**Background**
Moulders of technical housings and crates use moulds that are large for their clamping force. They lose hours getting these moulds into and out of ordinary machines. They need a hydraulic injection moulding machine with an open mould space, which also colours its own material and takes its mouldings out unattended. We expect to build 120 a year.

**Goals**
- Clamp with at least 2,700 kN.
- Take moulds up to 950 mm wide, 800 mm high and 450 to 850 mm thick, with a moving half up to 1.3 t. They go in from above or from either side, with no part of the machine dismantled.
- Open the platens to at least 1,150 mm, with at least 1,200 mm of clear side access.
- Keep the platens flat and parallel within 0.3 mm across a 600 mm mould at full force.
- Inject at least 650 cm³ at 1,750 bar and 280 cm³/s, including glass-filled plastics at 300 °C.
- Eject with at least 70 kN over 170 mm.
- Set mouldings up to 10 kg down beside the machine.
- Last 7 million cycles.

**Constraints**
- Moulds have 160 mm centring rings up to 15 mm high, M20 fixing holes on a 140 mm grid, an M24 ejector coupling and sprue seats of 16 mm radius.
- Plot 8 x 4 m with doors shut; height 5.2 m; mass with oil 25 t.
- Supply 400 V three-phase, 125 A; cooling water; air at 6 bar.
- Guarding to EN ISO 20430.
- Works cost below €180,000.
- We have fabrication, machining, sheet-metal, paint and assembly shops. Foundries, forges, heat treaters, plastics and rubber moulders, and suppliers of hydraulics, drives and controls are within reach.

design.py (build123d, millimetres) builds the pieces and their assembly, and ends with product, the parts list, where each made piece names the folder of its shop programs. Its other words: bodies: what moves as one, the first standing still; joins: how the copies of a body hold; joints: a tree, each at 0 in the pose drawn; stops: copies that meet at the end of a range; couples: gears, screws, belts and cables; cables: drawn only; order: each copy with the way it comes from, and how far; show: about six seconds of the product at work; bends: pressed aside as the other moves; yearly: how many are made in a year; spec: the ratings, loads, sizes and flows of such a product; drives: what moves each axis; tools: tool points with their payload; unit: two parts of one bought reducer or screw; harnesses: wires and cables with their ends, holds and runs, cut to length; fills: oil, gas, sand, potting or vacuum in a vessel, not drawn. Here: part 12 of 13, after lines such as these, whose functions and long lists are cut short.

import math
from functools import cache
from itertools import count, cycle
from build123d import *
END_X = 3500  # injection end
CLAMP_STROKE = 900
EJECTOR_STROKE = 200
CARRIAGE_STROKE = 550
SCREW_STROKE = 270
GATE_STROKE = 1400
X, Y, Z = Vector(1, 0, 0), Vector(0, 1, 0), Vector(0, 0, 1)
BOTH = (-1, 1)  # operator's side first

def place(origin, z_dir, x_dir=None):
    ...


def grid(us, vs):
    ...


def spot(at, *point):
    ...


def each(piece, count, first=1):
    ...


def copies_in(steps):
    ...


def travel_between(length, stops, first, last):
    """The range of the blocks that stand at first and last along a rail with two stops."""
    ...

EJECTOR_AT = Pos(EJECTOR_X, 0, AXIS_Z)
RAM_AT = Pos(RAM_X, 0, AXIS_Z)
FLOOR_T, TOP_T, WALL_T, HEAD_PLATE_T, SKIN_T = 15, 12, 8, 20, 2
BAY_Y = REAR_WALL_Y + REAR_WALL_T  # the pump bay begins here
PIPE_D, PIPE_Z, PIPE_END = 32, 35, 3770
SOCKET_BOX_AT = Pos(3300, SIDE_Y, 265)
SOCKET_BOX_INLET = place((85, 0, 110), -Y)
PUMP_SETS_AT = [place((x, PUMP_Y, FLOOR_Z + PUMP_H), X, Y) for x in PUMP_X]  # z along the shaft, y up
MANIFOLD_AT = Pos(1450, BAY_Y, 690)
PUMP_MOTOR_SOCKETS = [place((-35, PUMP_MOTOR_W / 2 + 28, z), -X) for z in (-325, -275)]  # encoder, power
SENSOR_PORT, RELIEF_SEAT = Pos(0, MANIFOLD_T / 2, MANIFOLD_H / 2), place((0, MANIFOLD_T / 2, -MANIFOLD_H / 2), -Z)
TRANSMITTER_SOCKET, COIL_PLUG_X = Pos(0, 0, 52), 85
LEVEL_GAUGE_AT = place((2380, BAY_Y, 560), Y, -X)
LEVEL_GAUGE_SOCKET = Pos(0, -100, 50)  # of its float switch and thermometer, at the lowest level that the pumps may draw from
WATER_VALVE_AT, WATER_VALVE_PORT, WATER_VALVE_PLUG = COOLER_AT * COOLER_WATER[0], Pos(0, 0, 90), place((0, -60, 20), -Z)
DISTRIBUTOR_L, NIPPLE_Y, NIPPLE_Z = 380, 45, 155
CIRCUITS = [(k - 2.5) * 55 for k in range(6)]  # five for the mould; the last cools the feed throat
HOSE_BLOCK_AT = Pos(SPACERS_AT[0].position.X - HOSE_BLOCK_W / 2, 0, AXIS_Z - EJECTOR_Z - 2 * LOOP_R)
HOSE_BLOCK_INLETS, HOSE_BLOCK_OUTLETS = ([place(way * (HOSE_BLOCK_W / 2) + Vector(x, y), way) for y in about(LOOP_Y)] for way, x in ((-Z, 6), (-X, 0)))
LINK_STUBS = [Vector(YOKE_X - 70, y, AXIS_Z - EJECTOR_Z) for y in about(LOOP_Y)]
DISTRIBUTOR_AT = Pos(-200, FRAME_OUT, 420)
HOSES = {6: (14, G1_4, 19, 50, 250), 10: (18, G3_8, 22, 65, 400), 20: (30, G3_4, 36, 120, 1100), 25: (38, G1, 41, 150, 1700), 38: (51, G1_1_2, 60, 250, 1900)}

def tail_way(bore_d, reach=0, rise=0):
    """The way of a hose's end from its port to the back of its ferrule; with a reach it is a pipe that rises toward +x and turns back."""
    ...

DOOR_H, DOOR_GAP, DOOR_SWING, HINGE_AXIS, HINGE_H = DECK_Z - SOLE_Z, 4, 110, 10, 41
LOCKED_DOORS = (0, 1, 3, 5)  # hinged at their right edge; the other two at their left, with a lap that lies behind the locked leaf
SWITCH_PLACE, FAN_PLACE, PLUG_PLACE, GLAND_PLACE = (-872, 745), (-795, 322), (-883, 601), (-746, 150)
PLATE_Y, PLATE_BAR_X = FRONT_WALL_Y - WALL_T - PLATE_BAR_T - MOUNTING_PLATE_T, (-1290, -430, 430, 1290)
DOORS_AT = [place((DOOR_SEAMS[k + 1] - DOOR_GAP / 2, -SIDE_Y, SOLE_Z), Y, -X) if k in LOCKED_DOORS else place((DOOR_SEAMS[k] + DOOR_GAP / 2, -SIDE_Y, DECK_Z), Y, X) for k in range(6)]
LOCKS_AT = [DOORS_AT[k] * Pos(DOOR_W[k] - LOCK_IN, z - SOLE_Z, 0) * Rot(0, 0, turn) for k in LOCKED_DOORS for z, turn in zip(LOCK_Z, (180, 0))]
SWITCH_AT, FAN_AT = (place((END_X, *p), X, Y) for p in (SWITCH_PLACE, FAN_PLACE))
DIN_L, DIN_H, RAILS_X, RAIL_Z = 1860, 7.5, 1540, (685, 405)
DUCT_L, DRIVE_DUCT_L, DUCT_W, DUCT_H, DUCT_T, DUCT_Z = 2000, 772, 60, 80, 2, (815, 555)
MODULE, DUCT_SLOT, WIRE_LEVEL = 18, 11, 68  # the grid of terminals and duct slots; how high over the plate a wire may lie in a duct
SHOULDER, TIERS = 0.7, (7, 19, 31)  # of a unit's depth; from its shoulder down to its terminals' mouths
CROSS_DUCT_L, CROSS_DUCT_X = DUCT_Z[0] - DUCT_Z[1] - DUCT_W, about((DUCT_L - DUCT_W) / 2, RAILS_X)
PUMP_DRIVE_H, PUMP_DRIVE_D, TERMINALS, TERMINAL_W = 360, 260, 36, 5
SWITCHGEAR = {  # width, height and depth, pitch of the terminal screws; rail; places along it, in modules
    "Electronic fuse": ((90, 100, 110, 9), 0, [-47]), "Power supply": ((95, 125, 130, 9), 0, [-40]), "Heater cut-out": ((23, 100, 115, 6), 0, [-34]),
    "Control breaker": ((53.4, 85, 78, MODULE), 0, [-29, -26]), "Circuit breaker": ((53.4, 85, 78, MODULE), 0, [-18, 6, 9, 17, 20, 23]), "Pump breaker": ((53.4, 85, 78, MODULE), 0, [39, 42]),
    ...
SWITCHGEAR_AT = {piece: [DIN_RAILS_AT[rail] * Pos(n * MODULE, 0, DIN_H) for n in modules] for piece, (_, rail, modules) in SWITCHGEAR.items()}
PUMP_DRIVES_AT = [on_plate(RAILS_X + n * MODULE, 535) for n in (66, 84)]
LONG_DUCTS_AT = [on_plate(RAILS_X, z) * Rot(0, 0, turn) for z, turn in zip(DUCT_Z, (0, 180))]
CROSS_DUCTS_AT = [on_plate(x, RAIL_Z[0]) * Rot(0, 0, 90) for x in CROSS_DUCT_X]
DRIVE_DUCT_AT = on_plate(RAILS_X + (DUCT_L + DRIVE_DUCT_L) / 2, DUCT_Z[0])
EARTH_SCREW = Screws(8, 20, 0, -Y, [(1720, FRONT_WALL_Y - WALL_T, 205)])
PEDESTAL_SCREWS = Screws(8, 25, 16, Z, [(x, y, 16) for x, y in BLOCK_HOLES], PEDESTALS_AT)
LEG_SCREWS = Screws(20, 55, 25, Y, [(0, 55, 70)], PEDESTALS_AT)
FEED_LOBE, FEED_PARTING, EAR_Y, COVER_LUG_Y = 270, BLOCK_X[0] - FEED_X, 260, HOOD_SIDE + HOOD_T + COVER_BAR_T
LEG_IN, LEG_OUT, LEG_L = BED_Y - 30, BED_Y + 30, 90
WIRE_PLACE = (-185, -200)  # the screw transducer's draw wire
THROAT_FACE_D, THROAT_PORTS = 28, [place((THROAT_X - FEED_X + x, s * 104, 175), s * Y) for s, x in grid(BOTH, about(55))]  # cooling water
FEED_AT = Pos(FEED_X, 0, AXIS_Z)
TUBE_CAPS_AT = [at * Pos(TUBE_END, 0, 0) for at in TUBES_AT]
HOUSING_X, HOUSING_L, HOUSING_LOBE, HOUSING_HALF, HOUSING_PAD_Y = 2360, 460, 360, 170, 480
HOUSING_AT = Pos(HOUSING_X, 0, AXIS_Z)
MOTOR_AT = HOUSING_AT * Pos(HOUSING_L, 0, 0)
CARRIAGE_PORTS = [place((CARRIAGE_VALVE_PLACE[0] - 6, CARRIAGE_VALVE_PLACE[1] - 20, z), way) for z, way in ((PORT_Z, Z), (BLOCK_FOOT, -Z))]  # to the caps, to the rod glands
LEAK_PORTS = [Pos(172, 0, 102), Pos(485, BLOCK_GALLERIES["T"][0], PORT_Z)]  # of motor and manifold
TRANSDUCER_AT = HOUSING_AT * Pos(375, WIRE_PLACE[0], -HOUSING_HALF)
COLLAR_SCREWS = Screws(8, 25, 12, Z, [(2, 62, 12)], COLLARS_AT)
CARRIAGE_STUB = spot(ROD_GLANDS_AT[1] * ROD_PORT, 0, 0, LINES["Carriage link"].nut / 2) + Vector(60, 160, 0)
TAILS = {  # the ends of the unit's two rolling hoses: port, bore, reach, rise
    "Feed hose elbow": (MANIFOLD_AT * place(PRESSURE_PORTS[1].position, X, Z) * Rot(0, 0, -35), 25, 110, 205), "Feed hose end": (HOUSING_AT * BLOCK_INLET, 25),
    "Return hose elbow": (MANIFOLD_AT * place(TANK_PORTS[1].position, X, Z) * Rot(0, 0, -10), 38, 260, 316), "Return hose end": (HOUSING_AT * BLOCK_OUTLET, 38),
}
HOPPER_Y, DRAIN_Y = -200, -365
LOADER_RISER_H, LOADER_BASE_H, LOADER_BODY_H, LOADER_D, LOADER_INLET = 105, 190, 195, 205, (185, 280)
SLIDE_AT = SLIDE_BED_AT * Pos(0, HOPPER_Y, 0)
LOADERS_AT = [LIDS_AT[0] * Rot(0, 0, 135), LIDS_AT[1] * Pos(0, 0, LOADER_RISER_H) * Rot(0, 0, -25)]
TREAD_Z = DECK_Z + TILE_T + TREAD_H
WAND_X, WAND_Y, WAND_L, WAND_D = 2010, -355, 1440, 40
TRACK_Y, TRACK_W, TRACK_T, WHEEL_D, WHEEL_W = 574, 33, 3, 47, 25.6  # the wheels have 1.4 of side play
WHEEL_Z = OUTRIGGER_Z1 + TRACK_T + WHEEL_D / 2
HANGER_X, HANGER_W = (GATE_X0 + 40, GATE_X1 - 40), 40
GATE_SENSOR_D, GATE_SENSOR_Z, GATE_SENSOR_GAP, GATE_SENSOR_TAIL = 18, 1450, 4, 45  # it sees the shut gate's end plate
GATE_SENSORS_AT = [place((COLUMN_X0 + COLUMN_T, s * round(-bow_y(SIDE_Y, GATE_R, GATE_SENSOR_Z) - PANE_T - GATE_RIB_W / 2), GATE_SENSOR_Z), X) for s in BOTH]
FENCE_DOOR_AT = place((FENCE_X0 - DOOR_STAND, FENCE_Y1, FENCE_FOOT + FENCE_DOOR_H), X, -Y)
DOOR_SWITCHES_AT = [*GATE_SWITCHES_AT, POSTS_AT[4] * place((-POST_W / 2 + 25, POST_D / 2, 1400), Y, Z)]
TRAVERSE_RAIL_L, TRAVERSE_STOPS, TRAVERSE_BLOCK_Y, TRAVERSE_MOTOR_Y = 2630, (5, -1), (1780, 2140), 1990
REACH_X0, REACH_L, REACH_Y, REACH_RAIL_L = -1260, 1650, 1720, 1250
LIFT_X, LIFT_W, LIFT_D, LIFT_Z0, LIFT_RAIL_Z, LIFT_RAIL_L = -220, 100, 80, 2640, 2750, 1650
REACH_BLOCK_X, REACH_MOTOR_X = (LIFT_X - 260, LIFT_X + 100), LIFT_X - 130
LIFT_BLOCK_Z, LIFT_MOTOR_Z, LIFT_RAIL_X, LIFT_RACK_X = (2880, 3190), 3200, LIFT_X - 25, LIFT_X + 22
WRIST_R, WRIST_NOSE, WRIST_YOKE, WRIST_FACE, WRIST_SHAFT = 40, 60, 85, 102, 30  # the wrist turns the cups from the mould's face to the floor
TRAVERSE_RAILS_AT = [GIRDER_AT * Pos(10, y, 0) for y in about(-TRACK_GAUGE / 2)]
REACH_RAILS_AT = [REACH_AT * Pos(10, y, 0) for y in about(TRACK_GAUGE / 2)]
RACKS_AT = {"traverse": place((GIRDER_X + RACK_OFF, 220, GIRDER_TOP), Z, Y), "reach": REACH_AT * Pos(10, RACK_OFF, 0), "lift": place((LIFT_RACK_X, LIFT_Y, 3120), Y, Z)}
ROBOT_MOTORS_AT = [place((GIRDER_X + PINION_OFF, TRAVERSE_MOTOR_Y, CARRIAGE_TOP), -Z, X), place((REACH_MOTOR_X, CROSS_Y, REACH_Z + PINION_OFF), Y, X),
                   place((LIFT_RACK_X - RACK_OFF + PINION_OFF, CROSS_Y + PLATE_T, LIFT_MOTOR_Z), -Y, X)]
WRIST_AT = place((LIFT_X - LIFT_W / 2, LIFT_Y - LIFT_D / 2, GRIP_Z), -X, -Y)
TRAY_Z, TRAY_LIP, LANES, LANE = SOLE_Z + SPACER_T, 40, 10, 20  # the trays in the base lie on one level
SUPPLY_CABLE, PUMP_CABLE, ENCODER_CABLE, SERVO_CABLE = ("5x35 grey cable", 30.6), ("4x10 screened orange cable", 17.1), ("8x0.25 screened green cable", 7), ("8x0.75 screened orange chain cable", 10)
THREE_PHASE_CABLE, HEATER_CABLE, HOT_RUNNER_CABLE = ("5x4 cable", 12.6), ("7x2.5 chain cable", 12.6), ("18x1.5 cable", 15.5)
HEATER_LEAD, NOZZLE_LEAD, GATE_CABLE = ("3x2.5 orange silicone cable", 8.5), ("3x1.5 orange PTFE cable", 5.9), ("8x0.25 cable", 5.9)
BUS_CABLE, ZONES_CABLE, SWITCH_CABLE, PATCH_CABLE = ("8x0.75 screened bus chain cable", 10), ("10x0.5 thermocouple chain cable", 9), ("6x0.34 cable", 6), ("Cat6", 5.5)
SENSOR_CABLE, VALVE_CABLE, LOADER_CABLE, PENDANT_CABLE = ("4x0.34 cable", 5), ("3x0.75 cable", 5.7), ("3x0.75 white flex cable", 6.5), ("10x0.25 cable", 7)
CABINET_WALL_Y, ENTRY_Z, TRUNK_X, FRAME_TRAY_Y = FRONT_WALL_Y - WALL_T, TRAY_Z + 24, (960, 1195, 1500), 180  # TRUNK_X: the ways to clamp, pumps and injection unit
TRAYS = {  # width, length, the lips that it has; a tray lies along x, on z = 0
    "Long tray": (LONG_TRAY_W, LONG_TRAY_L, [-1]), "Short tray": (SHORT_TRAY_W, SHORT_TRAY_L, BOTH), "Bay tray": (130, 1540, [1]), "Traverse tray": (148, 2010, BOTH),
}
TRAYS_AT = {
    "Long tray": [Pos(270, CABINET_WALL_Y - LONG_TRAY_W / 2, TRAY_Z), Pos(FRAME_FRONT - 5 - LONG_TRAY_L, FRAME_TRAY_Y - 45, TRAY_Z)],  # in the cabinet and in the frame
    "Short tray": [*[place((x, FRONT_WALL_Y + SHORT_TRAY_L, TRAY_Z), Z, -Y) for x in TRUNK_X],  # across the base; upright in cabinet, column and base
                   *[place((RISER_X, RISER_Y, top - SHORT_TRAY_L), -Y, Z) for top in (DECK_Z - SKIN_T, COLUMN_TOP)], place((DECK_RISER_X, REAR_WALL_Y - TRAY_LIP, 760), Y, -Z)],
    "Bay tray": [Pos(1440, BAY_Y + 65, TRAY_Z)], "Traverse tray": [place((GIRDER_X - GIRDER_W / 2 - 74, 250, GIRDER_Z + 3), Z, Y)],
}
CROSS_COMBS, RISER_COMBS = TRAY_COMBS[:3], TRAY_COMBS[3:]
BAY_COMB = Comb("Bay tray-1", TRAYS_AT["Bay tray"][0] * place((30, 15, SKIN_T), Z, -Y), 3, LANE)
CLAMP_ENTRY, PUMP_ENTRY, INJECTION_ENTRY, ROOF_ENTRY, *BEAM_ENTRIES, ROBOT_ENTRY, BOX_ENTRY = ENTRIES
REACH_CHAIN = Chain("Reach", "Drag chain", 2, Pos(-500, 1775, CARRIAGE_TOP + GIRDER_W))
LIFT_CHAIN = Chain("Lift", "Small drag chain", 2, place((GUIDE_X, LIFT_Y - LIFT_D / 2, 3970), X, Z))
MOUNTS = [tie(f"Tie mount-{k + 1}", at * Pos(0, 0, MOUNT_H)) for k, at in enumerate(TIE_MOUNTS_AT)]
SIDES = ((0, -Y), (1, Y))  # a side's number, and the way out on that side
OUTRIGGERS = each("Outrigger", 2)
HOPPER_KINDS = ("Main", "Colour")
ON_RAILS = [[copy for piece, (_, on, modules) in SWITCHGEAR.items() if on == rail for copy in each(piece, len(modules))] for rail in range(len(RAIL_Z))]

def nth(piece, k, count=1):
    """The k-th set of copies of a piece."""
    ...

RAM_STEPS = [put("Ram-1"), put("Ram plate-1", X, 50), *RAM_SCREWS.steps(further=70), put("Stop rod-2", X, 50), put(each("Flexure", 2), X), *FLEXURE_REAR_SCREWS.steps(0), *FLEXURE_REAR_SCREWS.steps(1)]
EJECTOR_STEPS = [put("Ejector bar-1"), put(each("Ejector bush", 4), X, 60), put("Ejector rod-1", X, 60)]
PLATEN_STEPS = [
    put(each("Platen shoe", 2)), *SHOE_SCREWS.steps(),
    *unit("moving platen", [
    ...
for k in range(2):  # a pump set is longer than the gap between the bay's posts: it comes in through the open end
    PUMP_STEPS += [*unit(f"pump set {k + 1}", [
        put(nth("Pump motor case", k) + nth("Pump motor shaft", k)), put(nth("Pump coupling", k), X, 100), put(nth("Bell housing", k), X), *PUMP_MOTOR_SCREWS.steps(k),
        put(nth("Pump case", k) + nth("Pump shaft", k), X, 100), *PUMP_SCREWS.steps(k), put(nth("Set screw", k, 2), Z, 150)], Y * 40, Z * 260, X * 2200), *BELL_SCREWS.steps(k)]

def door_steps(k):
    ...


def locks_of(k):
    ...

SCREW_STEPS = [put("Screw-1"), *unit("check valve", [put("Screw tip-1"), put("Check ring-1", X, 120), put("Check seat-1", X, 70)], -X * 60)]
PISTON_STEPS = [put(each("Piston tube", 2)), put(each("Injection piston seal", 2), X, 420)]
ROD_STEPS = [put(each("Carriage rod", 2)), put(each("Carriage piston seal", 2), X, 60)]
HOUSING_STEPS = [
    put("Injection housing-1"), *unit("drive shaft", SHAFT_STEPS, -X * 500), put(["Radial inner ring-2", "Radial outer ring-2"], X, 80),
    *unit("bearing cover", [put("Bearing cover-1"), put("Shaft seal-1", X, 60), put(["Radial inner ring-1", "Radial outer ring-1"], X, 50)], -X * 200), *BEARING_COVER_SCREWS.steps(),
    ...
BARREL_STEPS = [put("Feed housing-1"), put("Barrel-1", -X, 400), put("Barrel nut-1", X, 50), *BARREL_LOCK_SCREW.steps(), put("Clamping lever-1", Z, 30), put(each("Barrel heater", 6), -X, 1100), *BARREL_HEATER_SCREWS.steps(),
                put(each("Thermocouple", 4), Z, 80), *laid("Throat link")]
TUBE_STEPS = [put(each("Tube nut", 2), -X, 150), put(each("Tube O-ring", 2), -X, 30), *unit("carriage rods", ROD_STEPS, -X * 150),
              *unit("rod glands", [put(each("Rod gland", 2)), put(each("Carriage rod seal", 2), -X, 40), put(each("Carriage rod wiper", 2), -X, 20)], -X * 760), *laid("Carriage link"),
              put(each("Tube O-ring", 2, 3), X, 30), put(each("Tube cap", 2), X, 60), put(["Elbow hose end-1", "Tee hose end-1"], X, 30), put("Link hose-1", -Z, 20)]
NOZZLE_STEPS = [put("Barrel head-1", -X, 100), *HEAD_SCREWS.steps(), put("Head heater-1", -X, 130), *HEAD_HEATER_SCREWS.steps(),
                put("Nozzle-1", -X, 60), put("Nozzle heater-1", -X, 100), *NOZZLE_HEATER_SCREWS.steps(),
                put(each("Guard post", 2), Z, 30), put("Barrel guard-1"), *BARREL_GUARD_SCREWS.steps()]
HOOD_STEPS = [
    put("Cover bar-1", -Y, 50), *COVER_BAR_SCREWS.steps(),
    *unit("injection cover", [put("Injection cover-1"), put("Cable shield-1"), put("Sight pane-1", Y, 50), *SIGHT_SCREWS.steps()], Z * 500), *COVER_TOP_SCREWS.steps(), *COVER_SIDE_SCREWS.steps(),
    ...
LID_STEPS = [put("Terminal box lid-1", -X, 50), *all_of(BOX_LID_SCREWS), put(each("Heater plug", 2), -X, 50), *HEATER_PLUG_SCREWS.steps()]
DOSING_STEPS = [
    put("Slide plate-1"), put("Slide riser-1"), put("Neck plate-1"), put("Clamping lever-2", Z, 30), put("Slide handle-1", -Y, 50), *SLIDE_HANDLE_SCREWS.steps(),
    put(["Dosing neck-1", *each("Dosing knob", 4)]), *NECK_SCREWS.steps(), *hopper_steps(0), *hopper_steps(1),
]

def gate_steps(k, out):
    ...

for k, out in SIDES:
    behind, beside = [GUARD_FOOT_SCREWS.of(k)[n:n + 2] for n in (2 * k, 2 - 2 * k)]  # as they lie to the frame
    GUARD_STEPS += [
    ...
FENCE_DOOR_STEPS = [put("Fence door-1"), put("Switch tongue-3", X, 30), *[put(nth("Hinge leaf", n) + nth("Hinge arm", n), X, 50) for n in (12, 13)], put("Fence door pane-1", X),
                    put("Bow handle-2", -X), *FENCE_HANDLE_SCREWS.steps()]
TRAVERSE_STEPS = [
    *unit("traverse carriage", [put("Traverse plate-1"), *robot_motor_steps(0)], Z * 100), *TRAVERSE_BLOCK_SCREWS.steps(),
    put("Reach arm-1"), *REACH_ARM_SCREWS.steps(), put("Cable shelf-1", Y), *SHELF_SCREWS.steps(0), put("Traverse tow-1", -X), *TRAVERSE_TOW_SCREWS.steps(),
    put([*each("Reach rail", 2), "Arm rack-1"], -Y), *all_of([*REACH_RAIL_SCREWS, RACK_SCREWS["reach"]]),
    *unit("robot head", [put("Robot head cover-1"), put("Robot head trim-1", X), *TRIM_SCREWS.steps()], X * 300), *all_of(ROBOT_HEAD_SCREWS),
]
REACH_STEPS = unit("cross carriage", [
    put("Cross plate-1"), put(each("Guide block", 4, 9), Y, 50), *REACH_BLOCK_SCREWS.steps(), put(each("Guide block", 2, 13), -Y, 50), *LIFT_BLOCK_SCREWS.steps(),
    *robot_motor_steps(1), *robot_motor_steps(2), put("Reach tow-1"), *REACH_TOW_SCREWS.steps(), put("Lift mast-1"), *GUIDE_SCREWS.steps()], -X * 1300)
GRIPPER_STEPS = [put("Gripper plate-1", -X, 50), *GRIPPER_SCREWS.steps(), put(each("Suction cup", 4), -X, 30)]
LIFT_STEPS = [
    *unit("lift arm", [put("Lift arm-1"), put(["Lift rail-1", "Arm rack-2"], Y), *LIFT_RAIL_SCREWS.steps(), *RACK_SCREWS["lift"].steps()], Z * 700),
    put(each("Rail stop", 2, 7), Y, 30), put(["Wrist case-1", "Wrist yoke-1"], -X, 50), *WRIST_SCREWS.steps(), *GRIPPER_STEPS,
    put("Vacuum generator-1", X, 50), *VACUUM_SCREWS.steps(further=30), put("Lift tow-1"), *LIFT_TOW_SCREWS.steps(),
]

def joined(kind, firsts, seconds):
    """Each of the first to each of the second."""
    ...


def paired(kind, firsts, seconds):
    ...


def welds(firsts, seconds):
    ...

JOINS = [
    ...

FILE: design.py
    *welds([*each("Stand side", 2), *each("Stand web", 2)], ["Stand foot-1", "Stand head-1"]), *welds(each("Stand web", 2), each("Stand side", 2)), *welds(each("Stand rib", 2), ["Stand side-2", "Stand foot-1"]),
]
for k, kind in enumerate(HOPPER_KINDS):
    walls = each(f"{kind} hopper side", 4)
    JOINS += [*welds(walls, nth("Hopper flange", k)), *paired("weld", walls, walls[1:] + walls[:1]), *paired("weld", nth("Lid latch", k, 4), walls)]
for k, _ in SIDES:
    ribs, bars = nth("Cover rib", k, 3), nth("Gate end plate", k, 2) + nth("Gate rib", k, 3)
    JOINS += [*welds(nth("Gate track", k), OUTRIGGERS[k]), *welds(ribs, nth("Cover foot", k) + nth("Cover beam", k)), *welds(nth("Long cover skin", k), ribs[:2]), *welds(nth("Short cover skin", k), ribs[1:]),
              *welds(bars, nth("Gate foot band", k) + nth("Gate top band", k)), *welds(nth("Gate guide strip", k), nth("Gate top band", k)), *welds(nth("Gate hanger", k, 2), nth("Gate foot band", k)),
              *welds(nth("Gate stile", k), bars[:3:2]), *joined("glue", nth("Gate pane", k), bars[2:])]

# ---------------------------------------------------------------- Bodies, joints and drives

TURNING = [*copies_in(SCREW_STEPS), *each("Collar half", 2), *COLLAR_SCREWS.copies, "Drive shaft-1", *each("Radial inner ring", 2), "Thrust shaft washer-1", "Screw motor shaft-1"]
EJECTING = [*copies_in(EJECTOR_STEPS), *each("Ejector cylinder rod", 2), "Ejector sensor rod-1"]
FLIPPING = ["Wrist yoke-1", *copies_in(GRIPPER_STEPS)]
ROBOT_AXES = {"traverse": ("frame", Y), "reach": ("traverse", X), "lift": ("reach", Z)}  # carrier, way
PINIONS = {f"{axis} pinion": nth("Pinion", k) + nth("Pinion screw", k) + nth("Robot motor shaft", k) for k, axis in enumerate(ROBOT_AXES)}
ROBOT_RANGES = {
    "traverse": travel_between(TRAVERSE_RAIL_L, TRAVERSE_STOPS, *[y - TRAVERSE_RAILS_AT[0].position.Y for y in TRAVERSE_BLOCK_Y]),
    "reach": travel_between(REACH_RAIL_L, (0, -1), *[x - REACH_RAILS_AT[0].position.X for x in REACH_BLOCK_X]),
    "lift": [-v for v in travel_between(LIFT_RAIL_L, (0, -1), *[z - LIFT_RAIL_Z for z in LIFT_BLOCK_Z])][::-1],
}
GATES = ("front gate", "rear gate")
CAMS = {f"lock {n + 1}": nth("Lock cam", n) + nth("Lock tongue", n) for n in range(len(LOCKS_AT))}


def without(copies, *others):
    return [c for c in copies if not any(c in other for other in others)]


BODIES = {
    "frame": ["Frame plate-1"],
    "clamp": without([*each("Clamp block", 2), "Guide piston-1", "Piston O-ring-1", "Travel cylinder rod-1", *copies_in(RAM_STEPS + PLATEN_STEPS)], EJECTING),
    "ejector": EJECTING,
    "carriage": without([*copies_in(PISTON_STEPS + BARREL_STEPS + TUBE_STEPS + NOZZLE_STEPS + HOOD_STEPS + LID_STEPS), *each("Buffer", 2, 5), *each("Guide block", 2), *each("Pedestal", 2),
                         *[c for k in (0, 1) for c in PEDESTAL_SCREWS.of(k) + LEG_SCREWS.of(k)]], copies_in(ROD_STEPS)),
    "injection": without([*copies_in(HOUSING_STEPS), *each("Guide block", 2, 3), *each("Pedestal", 2, 3), *[c for k in (2, 3) for c in PEDESTAL_SCREWS.of(k) + LEG_SCREWS.of(k)]], TURNING, copies_in(PISTON_STEPS)),
    "screw": TURNING,
    "hopper": copies_in(DOSING_STEPS),
    **{GATES[k]: copies_in(gate_steps(k, out)) for k, out in SIDES},
    **{f"door {k + 1}": without(copies_in(door_steps(k)), [*each("Hinge arm", 14), *each("Lock cam", 8)]) for k in range(6)}, **CAMS,
    "main switch": ["Main switch handle-1"],
    "fence door": without(copies_in(FENCE_DOOR_STEPS), each("Hinge arm", 14)),
    **{f"pump {k + 1}": nth("Pump motor shaft", k) + nth("Pump coupling", k) + nth("Pump shaft", k) + nth("Set screw", k, 2) for k in range(2)},
    "traverse": without([*copies_in(TRAVERSE_STEPS), *each("Guide block", 4, 5), *each("Rail stop", 2, 5), REACH_CHAIN.copy, *REACH_CHAIN.screws.copies], *PINIONS.values()),
    "reach": without([*copies_in(REACH_STEPS), LIFT_CHAIN.copy, *LIFT_CHAIN.screws.copies], *PINIONS.values()),
    "lift": without(copies_in(LIFT_STEPS), FLIPPING), "wrist": FLIPPING, **PINIONS,
}


def slide(name, on, at, way, low, high, **more):
    return {"name": name, "type": "slide", "on": on, "moves": name, "at": list(at.position), "axis": list(way), "range": [low, high], **more}


def hinge(name, on, at, way, **more):
    return {"name": name, "type": "hinge", "on": on, "moves": name, "at": list(at.position), "axis": [round(c, 6) + 0 for c in way], **more}


def door_hinge(name, at, **more):
    return hinge(name, "frame", at * Pos(HINGE_AXIS, 0, HINGE_AXIS), at.y_axis.direction, range=[0, DOOR_SWING], holds_by="hand", **more)


def stop(joint, at, *between):
    return {"joint": joint, "at": at, "between": list(between)}


def drive(joint, by, rated, peak, speed, brake=False):
    return {"joint": joint, "by": by, "rated": rated, "peak": peak, "speed": speed, "brake": brake}


JOINTS = [
    slide("clamp", "frame", RAM_AT, X, 0, CLAMP_STROKE),
    slide("ejector", "clamp", EJECTOR_AT, X, 0, EJECTOR_STROKE),
    slide("carriage", "frame", FEED_AT, X, -CARRIAGE_STROKE, 0),
    slide("injection", "carriage", HOUSING_AT, X, 0, SCREW_STROKE),
    hinge("screw", "injection", HOUSING_AT, X),
    slide("hopper", "carriage", SLIDE_AT, Y, DRAIN_Y - HOPPER_Y, -HOPPER_Y, holds_by=["Clamping lever-2", "Slide bed-1"]),
    *[slide(GATES[k], "frame", Pos(HANGER_X[0], out.Y * TRACK_Y, WHEEL_Z), X, -GATE_STROKE, 0) for k, out in SIDES],
    *[door_hinge(f"door {k + 1}", DOORS_AT[k], after={f"lock {n + 1}": 90 for n in locks_of(k)}) for k in LOCKED_DOORS],
    *[door_hinge(f"door {k + 1}", DOORS_AT[k], after={**{f"lock {n + 1}": 90 for n in locks_of(k + 1)}, f"door {k + 2}": 90}) for k in (2, 4)],
    *[hinge(f"lock {n + 1}", f"door {k + 1}", LOCKS_AT[n], Y, range=[0, 90], holds_by=nth("Lock cam", n) + nth("Lock housing", n)) for k in LOCKED_DOORS for n in locks_of(k)],
    hinge("main switch", "frame", SWITCH_AT, X, range=[0, 90], holds_by=["Main switch handle-1", "Main switch plate-1"]),
    door_hinge("fence door", FENCE_DOOR_AT),
    *[hinge(f"pump {k + 1}", "frame", at, X) for k, at in enumerate(PUMP_SETS_AT)],
    *[slide(axis, on, RACKS_AT[axis], way, *ROBOT_RANGES[axis]) for axis, (on, way) in ROBOT_AXES.items()],
    hinge("wrist", "lift", WRIST_AT * Pos(0, 0, WRIST_R), -Y, range=[0, 90]),
    *[hinge(name, on, at, at.z_axis.direction) for name, on, at in zip(PINIONS, ("traverse", "reach", "reach"), ROBOT_MOTORS_AT)],
]
STOPS = [
    stop("clamp", 0, "Guide piston-1", "Cylinder cap-1"), stop("clamp", CLAMP_STROKE, "Travel cylinder rod-1", "Travel cylinder case-1"),
    *[stop("ejector", at, "Ejector cylinder rod-1", "Ejector cylinder case-1") for at in (0, EJECTOR_STROKE)],
    stop("carriage", 0, "Rod gland-1", "Carriage rod-1"), stop("carriage", -CARRIAGE_STROKE, "Piston tube-1", "Carriage rod-1"),
    stop("injection", 0, "Injection gland-1", "Piston tube-1"), stop("injection", SCREW_STROKE, "Injection housing-1", "Piston tube-1"),
    stop("hopper", DRAIN_Y - HOPPER_Y, "Slide plate-1", "Buffer-5"), stop("hopper", -HOPPER_Y, "Slide plate-1", "Buffer-6"),
    *[stop(GATES[k], at, *nth("Gate hanger", 2 * k + 1 - n), *nth("Buffer", 2 * k + n)) for k in range(2) for n, at in enumerate((0, -GATE_STROKE))],
    *[stop(axis, ROBOT_RANGES[axis][end], f"Guide block-{carriage}", f"Rail stop-{buffer}")
      for axis, end, carriage, buffer in (("traverse", 0, 5, 3), ("traverse", 1, 7, 4), ("reach", 0, 9, 5), ("reach", 1, 11, 6), ("lift", 0, 14, 8), ("lift", 1, 13, 7))],
]
DRIVES = [
    drive("clamp", ["Clamp cylinder-1", "Ram-1"], 3000000, 3140000, 400),  # plunger 400 at 239 and 250 bar; the travel cylinder makes both strokes, with 153 L/min on its piston 90
    drive("ejector", ["Ejector cylinder case-1", "Ejector cylinder rod-1"], 82000, 98000, 300),  # two pistons 50 at 210 and 250 bar
    drive("carriage", ["Carriage rod-1", "Piston tube-1"], 110000, 130000, 150),  # two annuli 80/50 at 180 and 215 bar
    drive("injection", ["Piston tube-1", "Injection housing-1"], 567000, 660000, 115),  # two annuli 230/190 at 215 and 250 bar
    drive("screw", ["Screw motor case-1", "Screw motor shaft-1"], 3000, 3600, 1440),  # 1000 cm3 at 210 and 250 bar, and 240 L/min
    *[drive(f"pump {k + 1}", nth("Pump motor case", k) + nth("Pump motor shaft", k), 175, 400, 18000) for k in range(2)],  # 40 cm3 take 169 N m at 239 bar and 152 at 215; both pumps give 240 L/min
    *[drive(axis, nth("Robot motor case", k) + nth("Robot motor shaft", k), 580, 1700, 1250, True) for k, axis in enumerate(ROBOT_AXES)],  # 2.4 N m and 3000 rpm, 5:1, pinion 40
    drive("wrist", ["Wrist case-1", "Wrist yoke-1"], 30, 30, 180),  # at 6 bar
]


# ---------------------------------------------------------------- Hoses that hang free, and the draw wire

def cable(d, finish, start, end, *runs):
    """start, end: the ways in which it leaves and arrives; a run: a body and the points that it carries."""
    points = [(body, Vector(p)) for body, *run in runs for p in run]
    ways = [start, *[(after - before).normalized() for (_, before), (_, after) in zip(points, points[2:])], end]
    return {"d": d, "finish": finish, "through": [[body, list(p), list(way)] for (body, p), way in zip(points, ways)]}


def tail_end(name):
    at, *sizes = TAILS[name]
    return spot(at, *tail_way(*sizes)[-1])


def rolling_hose(name, length):
    """It lies on the deck, turns up in a half circle and runs back to the injection manifold."""
    low, high = tail_end(f"{name} elbow"), tail_end(f"{name} end")
    radius = (high.Z - low.Z) / 2
    centre = Vector((low.X + high.X + math.pi * radius - length) / 2, (low.Y + high.Y) / 2, low.Z + radius)
    entry = cable(HOSES[TAILS[f"{name} end"][1]][0], "black rubber", -X, X, ("frame", low), ("injection", high))
    entry["through"][1:1] = [["frame", list(centre - Z.rotate(Axis.Y, turn) * radius), list(-X.rotate(Axis.Y, turn))] for turn in range(0, 181, 45)]
    return entry


SUCTION_LOOP = [(2032, -660, 1730), (2010, -870, 1265), (1990, -1015, 900), (1998, -1070, 510), (2033, -1160, 295), (2100, -1230, 100), (2360, -1305, 30), (2560, -1290, 25), (2530, -1190, 55),
                (2470, -1130, 200), (2387, -1090, 450), (2332, -1070, 695), (2330, -1035, 860), (2290, -900, 940), (2020, -600, 932), (1900, -430, 930)]
HOSE_ROLL = [(-320, -340), (-380, -200), (-320, -60), (-180, 0)]  # from the ejector's links
CABLES = [  # each is cut to length and crimped or clipped to its ends, which are drawn for the feed and return hoses only
    cable(46, "#9c968a plastic", LOADERS_AT[1].x_axis.direction, X, ("hopper", spot(LOADERS_AT[1], LOADER_INLET[0], 0, LOADER_INLET[1]), (1985, -350, 2535), (2025, -450, 2310)),
          ("frame", *SUCTION_LOOP, (WAND_X, WAND_Y, TREAD_Z + WAND_D / 2))),
    cable(24, "black rubber", X, -X, ("carriage", spot(TUBE_CAPS_AT[1], 140, 0, 0), (3350, 330, 1585), (3365, 405, 1675), (3270, 475, 1698)),
          ("injection", (3060, 635, 1695), (2915, 640, 1680), (HOUSING_AT * CARRIAGE_PORTS[0]).position)),
    cable(HOSES[10][0], "black rubber", Z, -Z, ("injection", (MOTOR_AT * LEAK_PORTS[0]).position, (2985, 30, 1685), (2965, 150, 1715), (2880, 420, 1715), (HOUSING_AT * LEAK_PORTS[1]).position)),
    cable(HOSES[10][0], "black rubber", X, Z, ("carriage", CARRIAGE_STUB, (2150, 560, 1330)), ("injection", (2600, 590, 1100), (HOUSING_AT * CARRIAGE_PORTS[1]).position)),
    rolling_hose("Feed hose", 1800), rolling_hose("Return hose", 1900),  # over both strokes they bend to R 230 and R 265, and are rated for 150 and 250
    *[cable(HOSES[6][0], colour, Y, way, ("carriage", (FEED_AT * seat).position, spot(FEED_AT * seat, 0, 0, 380)),
            ("frame", (1790 + x, 700, 1400), (1790 + x, 562, 1000), (1790 + x, 562, 890), (1700 + x, 620 + x, 820), (1400, 690 + x, 800), (1100, 700, 740 + x), (830, 670, 725 + x), (500, 645, 660 + x), (200, 680, 630 + x), nipple - way * 90 + Y * 60, nipple))
      for seat, colour, x, way in zip(THROAT_PORTS[2:], ("blue plastic", "red plastic"), (0, 25), (Z, -Z)) for nipple in [spot(DISTRIBUTOR_AT, CIRCUITS[-1], NIPPLE_Y, 0) - way * NIPPLE_Z]],  # the throat's water
    cable(1, "stainless", X, X, ("carriage", spot(FEED_AT, FEED_PARTING + LEG_L / 2, *WIRE_PLACE)), ("injection", spot(TRANSDUCER_AT, -38, 0, WIRE_PLACE[1] + HOUSING_HALF))),
    *[cable(HOSES[10][0], "black rubber", -X, X, ("frame", spot(HOSE_BLOCK_AT * outlet, 0, 0, 0), spot(HOSE_BLOCK_AT * outlet, 0, 0, 400), *[stub + Vector(x, 0, z) for x, z in HOSE_ROLL]), ("clamp", stub - X * 50, stub))
      for outlet, stub in zip(HOSE_BLOCK_OUTLETS, LINK_STUBS)],  # the ejector's rolling hoses
]

# ---------------------------------------------------------------- Harnesses
# A way lists a wire's first end, the corners and holds that it passes, and its second end.

SAME, NEXT = "as the last corner", "as the next hold or end"
END_L = {"screw": 2, "ferrule": 5, "pluggable": 16, "RJ45": 22, "M12": 40, "D-sub": 40, "M23": 64, "M40": 90}
KEYS = {plug: {"keyed": key} for key, plugs in (("coding pins", ("pluggable", "heavy-duty")), ("label", ("M12", "M23", "RJ45"))) for plug in plugs}
DRESSED_D, BEND = 6.5, 5  # the thickest cable that is bent by hand; a free cable's bends, in diameters

CORE_COLOURS, EARTH = ("brown", "black", "grey", "white", "red", "violet", "pink", "orange"), "green-yellow"
DUCT_SIZES = {"Long duct": (DUCT_L, LONG_DUCTS_AT), "Cross duct": (CROSS_DUCT_L, CROSS_DUCTS_AT), "Drive duct": (DRIVE_DUCT_L, [DRIVE_DUCT_AT])}
CHANNELS = {  # what cables lie in, between two opposite corners
    **{f"{piece}-{k + 1}": (spot(at, 0, -width / 2, 0), spot(at, length, width / 2, TRAY_LIP)) for piece, (width, length, _) in TRAYS.items() for k, at in enumerate(TRAYS_AT[piece])},
    **{f"{piece}-{k + 1}": (spot(at, -length / 2, -DUCT_W / 2, 0), spot(at, length / 2, DUCT_W / 2, DUCT_H)) for piece, (length, places) in DUCT_SIZES.items() for k, at in enumerate(places)},
}
CHANNEL_SPANS = {copy: [sorted(span) for span in zip(*corners)] for copy, corners in CHANNELS.items()}


def to(x=SAME, y=SAME, z=SAME):
    return x, y, z


def slack(spare=0):
    """The stretch of a way in which this stands hangs free."""
    return {"spare": spare}


def end(copy, by, seat, **more):
    """The wires leave the seat along its z, and stand in a row along its x."""
    return {"on": copy, "by": by, "at": seat.position, "out": seat.z_axis.direction, "row": seat.x_axis.direction, **KEYS.get(by.split()[0], {}), **more}


def lifted(step, d):
    """A tie holds the middle of what lies on its seat."""
    if isinstance(step, dict) and "up" in step:
        return {"tie": step["tie"], "at": step["at"] + step["up"] * (d + 1) / 2, "along": step["along"]}
    return step


def stuck(copy, foot, heights):
    """Stick-on clips up a wall."""
    return [{"by": "glue", "on": copy, "at": Vector(foot.X, foot.Y, z), "along": Z} for z in heights]


def channel_of(points):
    """The tray or duct that, with its like, holds most of a run."""
    bits = [([p + (q - p) * (k + 0.5) / 10 for p, q in zip(a, b)], math.dist(a, b)) for a, b in zip(points, points[1:]) for k in range(10)]
    held = {copy: sum(length for bit, length in bits if all(low < c < high for c, (low, high) in zip(bit, spans))) for copy, spans in CHANNEL_SPANS.items()}
    best = max(held, key=held.get)
    if sum(length for copy, length in held.items() if copy[:-1] == best[:-1]) > 0.55 * sum(length for _, length in bits):
        return best


def free_length(points, d):
    legs = [Vector(b) - Vector(a) for a, b in zip(points, points[1:])]
    turns = [math.radians(a.get_angle(b)) for a, b in zip(legs, legs[1:])]
    return sum(leg.length for leg in legs) - sum(BEND * d * (2 * math.tan(turn / 2) - turn) for turn in turns)


def cores(amps, *nets):
    return [(net, 0 if net == "PE" else amps) for net in nets]


def signals(name, *kinds):
    return cores(0.05, *[f"{name} {kind}" for kind in kinds])


class Harness:
    """Wires and cables that are laid together, after the step that puts `after`."""
    every = []

    def __init__(self, name, after):
        self.entry = {"name": name, "after": after, "ends": {}, "holds": {}, "runs": [], "wires": [], "cables": []}
        Harness.every.append(self.entry)

    def name_of(self, station):
        station = {key: [round(c, 3) + 0 for c in value] if isinstance(value, Vector) else value for key, value in station.items()}
        kind = "end" if "out" in station or station.get("by") == "strip" else "hold"
        listed, owner = self.entry[f"{kind}s"], station.get("on") or station.get("tie") or station["by"]
        name = next(name for k in count(1) if listed.get(name := f"{owner} {kind} {k}", station) == station)
        listed[name] = station
        return name

    def run(self, d, springy, first, steps, last):
        points, kind = [tuple(first["at"])], {}
        for step in [*steps, last["at"]]:
            if isinstance(step, dict):
                kind |= step
            else:
                points.append(tuple(round({SAME: before, NEXT: coming}.get(c, c), 1) for c, before, coming in zip(step, points[-1], last["at"])))
        cover = {"cover": kind.pop("cover")} if "cover" in kind else {}
        if not kind and (channel := channel_of(points)):
            kind, length = {"in": channel}, []
        elif not kind and not springy:
            kind, length = {"dressed": True}, []
        else:
            plugs = sum(END_L.get(station["by"].split()[0], 0) for station in (first, last) if "out" in station)
            length = [kind.pop("length", None) or round(free_length(points, d) - plugs + kind.pop("spare", min(len(points) - 2, 1)), 1)]
        start, finish = self.name_of(first), self.name_of(last)
        if not any((run["via"][0], run["via"][-1]) == (start, finish) for run in self.entry["runs"]):
            self.entry["runs"].append({"via": [start, *length, *[list(p) for p in points[1:-1]], finish], **kind, **cover})

    def lay(self, way, d=0, springy=False):
        way = [lifted(step, d) for step in way]
        stations = [k for k, step in enumerate(way) if isinstance(step, dict) and "at" in step]
        for a, b in zip(stations, stations[1:]):
            self.run(d, springy, way[a], way[a + 1:b], way[b])
        return self.name_of(way[0]), self.name_of(way[-1])

    def wire(self, net, size, amps, *way, pin=1):
        first, last = self.lay(way)
        self.entry["wires"].append([net, f"{first}.{pin}", f"{last}.{pin if 'pitch' in way[-1] else 1}", size, amps])

    def cable(self, kind, nets, *way, pin=1):
        """pin: the one that its first core takes at its first end."""
        first, last = self.lay(way, kind[1], kind[1] > DRESSED_D or any(word in kind[0] for word in ("chain", "flex", "hose")))
        colours = cycle(CORE_COLOURS)
        wires = [[net, str(pin + k), str(1 + k), {"PE": EARTH, "N": "blue", "0 V": "blue"}.get(net) or next(colours), amps] for k, (net, amps) in enumerate(nets)]
        self.entry["cables"].append({"kind": kind[0], "d": kind[1], "from": first, "to": last, **({"cores": wires} if wires else {})})


# ---------------------------------------------------------------- Wiring of the cabinet
# The first safety relay takes the three stop buttons and drops the contactors of robot, heating and pumps; the heating's also falls with the cut-out.
# The second takes the three door switches; it drops the clamp's safety valve and takes the torque off the robot.
# The third lies in series with it. It takes the gates' own sensors, and switches on only when it has seen the safety valve's spool shut.

FOOT, TOP = BOTH
PHASES, NEUTRAL = range(3), 3
MAINS, FUSES, CONTROLLER, CUT_OUT = "Distribution block-1", "Electronic fuse-1", "Controller-1", "Heater cut-out-1"
STOP_RELAY, GUARD_RELAY, VALVE_RELAY = each("Safety relay", 3)
SIGNAL_ROW, POWER_ROW = each("Terminal row", 2)
SPARE_TERMINALS = {SIGNAL_ROW: 8, POWER_ROW: 6}  # at the left end of each row
CONTROL_WIRE, HEATER_AMPS, LYING = "0.75 mm2 blue", [13.5] * 6 + [0.8, 2.2], TRAY_Z + SKIN_T + 10
GEAR = {**{f"{piece}-{k + 1}": (at.position, *size) for piece, (size, *_) in SWITCHGEAR.items() for k, at in enumerate(SWITCHGEAR_AT[piece])},
        **{f"Pump drive-{k + 1}": (at.position, 9 * MODULE, PUMP_DRIVE_H, PUMP_DRIVE_D, MODULE) for k, at in enumerate(PUMP_DRIVES_AT)}}
TAKEN, DUCT_LANES, TRAY_LANES = set(), cycle(range(-18, 19, 6)), cycle(range(-770, -885, -12))


def terminal(copy, side, *columns, tier=0):
    """The next free terminal at the top or foot of a unit on the mounting plate, tier by tier."""
    centre, width, height, depth, pitch = GEAR[copy]
    ways = int((width + 1) // pitch)
    down, column = next(free for free in grid(TIERS[tier:], columns or range(ways)) if (copy, side, *free) not in TAKEN)
    TAKEN.add((copy, side, down, column))
    return end(copy, "ferrule", place((centre.X + (column - (ways - 1) / 2) * pitch, centre.Y - min(SHOULDER * depth, 105) + down, centre.Z + side * height / 2), side * Z, X))


def pole(copy, k, side=TOP, tier=0):
    """The net and the terminal of a unit's outgoing pole."""
    if copy == MAINS:
        return ("L1", "L2", "L3", "N")[k], terminal(copy, side, *range(3 * k, 3 * k + 3), tier=tier)
    return f"{copy} pole {k + 1}", terminal(copy, FOOT, k)


def into_duct(station, lane):
    """The corners from a terminal through the nearest slot."""
    (x, y, z), side = station["at"], station["out"].Z
    duct = min(DUCT_Z, key=lambda middle: abs(z + side * DUCT_W - middle))
    slot = x - 0.7 * math.remainder(x - RAILS_X, MODULE), max(y, PLATE_Y - WIRE_LEVEL)
    return ([(x, y, z + side * 12), (*slot, duct - side * (DUCT_W / 2 + 5))] if math.dist(slot, (x, y)) > 0.1 else []) + [(*slot, duct + lane)]


def ducted(start, finish, lane):
    out, back = into_duct(start, lane), into_duct(finish, lane)[::-1]
    if math.dist(out[-1], back[0]) < TERMINAL_W:  # straight across
        return [start, finish]
    cross = min(CROSS_DUCT_X, key=lambda x: abs(x - out[-1][0]) + abs(x - back[0][0]))
    return [start, *out, *([to(x=cross + lane), to(z=back[0][2])] if out[-1][2] != back[0][2] else []), *back, finish]


def link(size, amps, net, start, finish):
    PLATE_WIRING.wire(net, size, amps, *ducted(start, finish, next(DUCT_LANES) / (1 if size == CONTROL_WIRE else 6)))


def control_terminal(copy):
    return terminal(copy, TOP, *((0, 2) if copy.startswith(("Contactor", "Robot drive")) else ()), tier=2 if copy.startswith(("Contactor", "Heater relay")) else 0)


def control(source, target, amps, *nets):
    for net in nets:
        link(CONTROL_WIRE, amps, net, control_terminal(source), control_terminal(target))


def fused(channel):
    return (f"24 V {channel}", terminal(FUSES, FOOT, channel + 1)), ("0 V", terminal(FUSES, TOP, channel + 1))


def outgoing(copy, offset, by, hold, **more):
    """The way from the foot of a unit along the cabinet's tray to an entry in the wall, or up to a hold."""
    (x, _, z), _, height, depth, _ = GEAR[copy]
    lane, (far, _, high) = next(TRAY_LANES), hold["at"]
    start = end(copy, by, place((x + offset, max(lane, PLATE_Y - 0.65 * depth), z - height / 2), -Z, X), fitted_in_place=True, **more)
    along = [to(y=lane, z=LYING)] if abs(far - x - offset) > 150 else []
    drop = [] if along and abs(start["at"].Y - lane) < 1 else [to(z=z - height / 2 - 70)]
    return [start, *drop, *along, *([to(NEXT, lane, LYING), to(y=NEXT, z=min(280, high - 35))] if high > ENTRY_Z + 1 else [to(NEXT, lane, NEXT)]), hold]


def through_row(row, size, amps, feeds, hold, earthed=False, **more):
    """Wires each feed (net, terminal) to the next free terminal of a row. Gives the cores and the way of the cable that leaves them; earth terminals are bonded by the rail."""
    tops = [terminal(row, TOP, *range(SPARE_TERMINALS[row], TERMINALS)) for _ in range(len(feeds) + earthed)]
    for feed, top in zip(feeds, tops):
        link(size.replace("black", "blue") if feed[0] == "N" else size, amps, *feed, top)
    middle = (tops[0]["at"] + tops[-1]["at"]).X / 2 - GEAR[row][0].X
    return cores(amps, *[net for net, _ in feeds], *["PE"] * earthed), *outgoing(row, middle, "ferrule", hold, pitch=TERMINAL_W, **more)


def signal_row(amps, hold, *sources):
    """sources: a unit and the nets that it gives or takes."""
    return through_row(SIGNAL_ROW, CONTROL_WIRE, amps, [(net, control_terminal(copy)) for copy, *nets in sources for net in nets], hold)


def power_row(amps, hold, *feeds):
    return through_row(POWER_ROW, "2.5 mm2 black", amps, feeds, hold, earthed=True)


def channels(name):
    return [f"{name} {contact}" for contact in (11, 12, 21, 22)]


PLATE_WIRING, SUPPLY_WIRING = Harness("Mounting plate", ON_RAILS[-1][-1]), Harness("Supply", "@cabinet")
SUPPLY_RISE = END_X - 180
SUPPLY_STRIP = {"by": "strip", "at": Vector(SUPPLY_RISE, GLAND_PLACE[0], 360), "along": Z}
SUPPLY_WIRING.cable(SUPPLY_CABLE, cores(80, "L1 works", "L2 works", "L3 works") + cores(20, "N", "PE"), {"by": "open", "at": Vector(PIPE_END + 60, GLAND_PLACE[0], 16), "out": -X},
                    to(x=PIPE_END), to(x=END_X + 100, z=NEXT), {"by": "Supply gland-1", "at": Vector(END_X + 10, *GLAND_PLACE), "along": X}, to(x=NEXT), SUPPLY_STRIP)
for k in (*PHASES, NEUTRAL):
    net, onto = pole(MAINS, k, tier=1 + k % 2)
    rise, lane_z = [SUPPLY_STRIP, to(z=440)], DUCT_Z[0] + 2 + 12 * (k // 2)
    if k == NEUTRAL:
        SUPPLY_WIRING.wire(net, "35 mm2 blue", 20, *rise, to(y=NEXT, z=lane_z), to(x=NEXT), onto, pin=k + 1)
    else:
        inlet, outlet = (end("Main switch body-1", "ferrule", SWITCH_AT * place((26 * (k - 1), 26 * s, -86), s * Y)) for s in BOTH)
        SUPPLY_WIRING.wire(f"{net} works", "35 mm2 black", 80, *rise, {"cover": "orange sleeve"}, to(z=500), to(NEXT, NEXT, 660), inlet, pin=k + 1)
        SUPPLY_WIRING.wire(net, "35 mm2 black", 80, outlet, to(z=lane_z), to(SUPPLY_RISE + 30, NEXT), to(x=NEXT), onto)
SUPPLY_WIRING.wire("PE", f"35 mm2 {EARTH}", 0, *rise, to(x=SUPPLY_RISE - 90), to(z=LYING), to(x=NEXT), to(y=NEXT, z=320), terminal("Earth bar-1", FOOT, 5), pin=5)
PLATE_WIRING.wire("PE", f"16 mm2 {EARTH}", 0, terminal("Earth bar-1", FOOT, 7), to(z=NEXT), to(EARTH_SCREW.seats[0].position.X - 40, CABINET_WALL_Y - 5),
                  end(EARTH_SCREW.copies[0], "ring M8", place(EARTH_SCREW.seats[0].position, -X, -Y)))

for mm2, amps, *units in (  # three phases, from unit to unit
        *[(10, 40, MAINS, f"Pump breaker-{k}", f"Contactor-{k + 2}", f"Pump drive-{k}") for k in (1, 2)],
        (6, 30, MAINS, "Contactor-2"), *[(6, 15.7, "Contactor-2", f"Circuit breaker-{k}") for k in (2, 3)],
        *[(6, 16, MAINS, f"Circuit breaker-{k}") for k in (1, 4, 5, 6)], (6, 6, MAINS, "Control breaker-1"),
        (2.5, 4, "Circuit breaker-1", "Contactor-1"), *[(2.5, 6.5, f"Circuit breaker-{k + 4}", f"Hot runner module-{k}") for k in (1, 2)], (1.5, 1, "Control breaker-1", "Power supply-1")):
    for (source, target), k in grid(zip(units, units[1:]), PHASES):
        link(f"{mm2} mm2 black", amps, *pole(source, k), terminal(target, TOP, k))
for k, robot_drive in zip(PHASES, each("Robot drive", 3)):
    link("6 mm2 black", 4, f"L{k + 1}", *[terminal(breaker, TOP, k) for breaker in each("Control breaker", 2)])
    link("2.5 mm2 black", 4, *pole("Contactor-1", k), terminal(robot_drive, TOP))
for k, amps in enumerate(HEATER_AMPS):  # each zone's two heaters hang on one relay and one phase; the last relay's poles are those of nozzle and head
    link("2.5 mm2 black", amps, *pole(f"Circuit breaker-{2 + k % 2}", k // 2 % 3), terminal(f"Heater relay-{k // 2 + 1}", TOP, k % 2))
for load in (*each("Robot drive", 3), *each("Hot runner module", 2)):
    link("2.5 mm2 blue", 6.5, *pole(MAINS, NEUTRAL), terminal(load, TOP))
for mm2, loads in ((2.5, [*each("Robot drive", 3), *each("Hot runner module", 2), "Power supply-1"]), (10, each("Pump drive", 2))):
    for load in loads:
        link(f"{mm2} mm2 {EARTH}", 0, "PE", terminal("Earth bar-1", TOP), terminal(load, TOP))
for net in ("24 V", "0 V"):
    link("4 mm2 blue", 20, net, terminal("Power supply-1", FOOT), terminal(FUSES, FOOT))
link(f"4 mm2 {EARTH}", 0, "0 V>PE", terminal("Power supply-1", FOOT), terminal(SIGNAL_ROW, TOP))
for channel, (amps, *loads) in enumerate((  # the controller passes channels 2 to 4 on to clamp, injection unit and panel; channel 8 is the dosing unit's
        (2, CONTROLLER), (5, CONTROLLER), (4, CONTROLLER), (3, CONTROLLER), (1.5, STOP_RELAY, GUARD_RELAY, CUT_OUT), (0.8, *each("Robot drive", 3)), (0.5, *each("Pump drive", 2), VALVE_RELAY)), 1):
    for load in loads:
        for feed in fused(channel):
            link(CONTROL_WIRE, amps, *feed, control_terminal(load))
for k in (1, 3, 4):
    control(STOP_RELAY, f"Contactor-{k}", 0.2, f"coil {k}", "0 V")
control(STOP_RELAY, CUT_OUT, 0.2, "heating on")
control(CUT_OUT, "Contactor-2", 0.2, "coil 2")
control(STOP_RELAY, "Contactor-2", 0.2, "0 V")
control(CONTROLLER, STOP_RELAY, 0.05, *channels("pendant stop"), "reset", "stopped")
control(CONTROLLER, GUARD_RELAY, 0.05, "guards shut")
for robot_drive, channel in grid(each("Robot drive", 3), "AB"):
    link(CONTROL_WIRE, 0.05, f"torque on {channel}", control_terminal(GUARD_RELAY), terminal(robot_drive, TOP, 1))
for k, relay in enumerate(each("Heater relay", 4)):
    control(CONTROLLER, relay, 0.02, f"zone {k + 1} on", "0 V")
link(CONTROL_WIRE, 0.02, "zone 5 on", control_terminal(CONTROLLER), terminal("Heater relay-4", TOP, 1))
control(GUARD_RELAY, VALVE_RELAY, 1.5, "guards locked")
control(CONTROLLER, VALVE_RELAY, 0.05, "clamp free")
ON_BUS = [*each("Robot drive", 3), CONTROLLER, *each("Hot runner module", 2), *each("Pump drive", 2)]
for k, pair in enumerate(zip(ON_BUS[1:], ON_BUS)):
    jacks = [end(copy, "RJ45", place((centre.X - s * MODULE, PLATE_Y - WIRE_LEVEL + 14 * (k % 2), centre.Z + height / 2), Z, X)) for s, copy in zip(BOTH, pair) for centre, _, height, *_ in [GEAR[copy]]]
    PLATE_WIRING.cable(PATCH_CABLE, [], *ducted(*jacks, 12))


# ---------------------------------------------------------------- Wiring of pumps and clamp

def sensor(name):
    return cores(0.1, "24 V sensors", name, "0 V")


def coil(name):
    return cores(1.5, name, "0 V", "PE")


def bus(name, channel, amps):
    return cores(amps / 2, f"24 V {channel}", "0 V") * 2 + signals(name, "TX+", "TX-", "RX+", "RX-")


def from_controller(k, ways, hold):
    return outgoing(CONTROLLER, 42 * (k - 3), f"pluggable 3.81 {ways}", hold)


def coil_plug(k, at, s):
    return end(f"Directional valve-{k}" if k else "Safety valve-1", "screw", at * place((s * COIL_PLUG_X, 15, 88), Y), pitch=4)


def door_switch(harness, k, hold, *way):
    name = (*GATES, "fence door")[k]
    sensed = [f"{name} sensor {core}" for core in ("supply", "signal") if name in GATES]
    harness.cable(GATE_CABLE if sensed else SWITCH_CABLE, *signal_row(0.3, hold, (GUARD_RELAY, *channels(name)), (CONTROLLER, f"{name} lock", "0 V"), (VALVE_RELAY, *sensed)), *way,
                  end(f"Door switch-{k + 1}", "M12 8", DOOR_SWITCHES_AT[k] * place((-95, 0, 20), -X)))
    if sensed:
        harness.cable(SENSOR_CABLE, cores(0.1, *sensed, "0 V"), end(f"Door switch-{k + 1}", "M12 4", DOOR_SWITCHES_AT[k] * Pos(0, 0, 40)), to(x=345), to(y=NEXT, z=NEXT),
                      end(f"Gate sensor-{k + 1}", "M12 4", GATE_SENSORS_AT[k] * Pos(0, 0, GATE_SENSOR_TAIL)))


def to_bay(k):
    return [CROSS_COMBS[1][k], to(y=200, z=LYING + 45), to(y=NEXT), to(x=1330), BAY_COMB[k // 2]]


PUMP_WIRING = Harness("Pump bay", "@socket panel")
PUMP_WIRING.cable(SENSOR_CABLE, sensor("pump pressure"), *from_controller(0, 3, PUMP_ENTRY[5]), CROSS_COMBS[1][2], to(y=NEXT), to(z=230), to(x=NEXT, z=400), MOUNTS[8], to(z=875), to(y=NEXT),
                  end("Pressure transmitter-1", "M12 4", MANIFOLD_AT * SENSOR_PORT * TRANSMITTER_SOCKET, exit=-X, row=Y))
for k, at in enumerate(PUMP_SETS_AT):
    for n, (kind, nets, plugs) in enumerate(((ENCODER_CABLE, signals(f"pump {k + 1}", "ref+", "ref-", "sin+", "sin-", "cos+", "cos-", "warm+", "warm-"), ("D-sub 9", "M23 8")),
                                             (PUMP_CABLE, cores(40, *[f"pump {k + 1} {phase}" for phase in "UVW"], "PE"), ("ferrule", "M40 4")))):
        lane = k + 4 * n
        way = [*to_bay(lane), to(x=2350), to(z=NEXT)] if k else [CROSS_COMBS[1][lane], to(y=0), to(y=250, z=330), to(y=500 - 30 * n), to(x=1400, z=NEXT)]
        PUMP_WIRING.cable(kind, nets, *outgoing(f"Pump drive-{k + 1}", 120 * n - 80, plugs[0], PUMP_ENTRY[lane + 3 + 3 * n]), *way, to(x=NEXT),
                          end(f"Pump motor case-{k + 1}", plugs[1], at * PUMP_MOTOR_SOCKETS[n]))
PUMP_WIRING.cable(THREE_PHASE_CABLE, *power_row(16, PUMP_ENTRY[6], *[pole("Circuit breaker-4", k) for k in PHASES], pole(MAINS, NEUTRAL, FOOT)), *to_bay(3),
                  to(x=2950), to(x=3100, z=NEXT), to(x=NEXT), end("Socket box-1", "screw", SOCKET_BOX_AT * SOCKET_BOX_INLET, pitch=4))


def up_tank(k, x, *heights):
    """From the cabinet along the bay's tray and up the tank's wall; the clips are stuck on before the pumps go in."""
    clips = [{"by": "glue", "on": "Bay tray-1", "at": Vector(1500, BAY_Y + 42 - 12 * k, TRAY_Z + SKIN_T + 3.5), "along": X}, *stuck("Base rear wall-1", Vector(x, BAY_Y + 3.5), heights)]
    on_tray, *on_wall = (clip | {"after": "Oil cooler-1"} for clip in clips)
    return [CROSS_COMBS[1][6 + k], to(1222 + 9 * k, 200, LYING + 45), to(y=NEXT), to(x=1330), to(x=1400, z=NEXT), on_tray, to(x=NEXT), to(y=NEXT, z=230), *on_wall]


PUMP_WIRING.cable(SENSOR_CABLE, sensor("oil level and temperature"), *from_controller(-0.4, 3, PUMP_ENTRY[1]), *up_tank(0, LEVEL_GAUGE_AT.position.X, 300), to(z=350), to(y=520, z=400), to(z=NEXT),
                  end("Level gauge-1", "M12 4", LEVEL_GAUGE_AT * LEVEL_GAUGE_SOCKET))
PUMP_WIRING.cable(VALVE_CABLE, coil("water valve"), *from_controller(0.4, 3, PUMP_ENTRY[2]), *up_tank(1, 2460, 300, 560), to(z=NEXT), to(y=520), to(x=NEXT),
                  end("Water valve-1", "screw", WATER_VALVE_AT * WATER_VALVE_PLUG, pitch=4))
SUPPLY_WIRING.cable(VALVE_CABLE, *power_row(0.2, end("Filter fan-1", "screw", FAN_AT * place((0, -80, -70), -Y), pitch=4), pole("Control breaker-2", 0), pole(MAINS, NEUTRAL, FOOT)))

CLAMP_WIRING, ARCH_Z = Harness("Clamp", ON_RAILS[-1][-1]), TRAY_Z + 25  # its cables leave the tray under the frame's arch
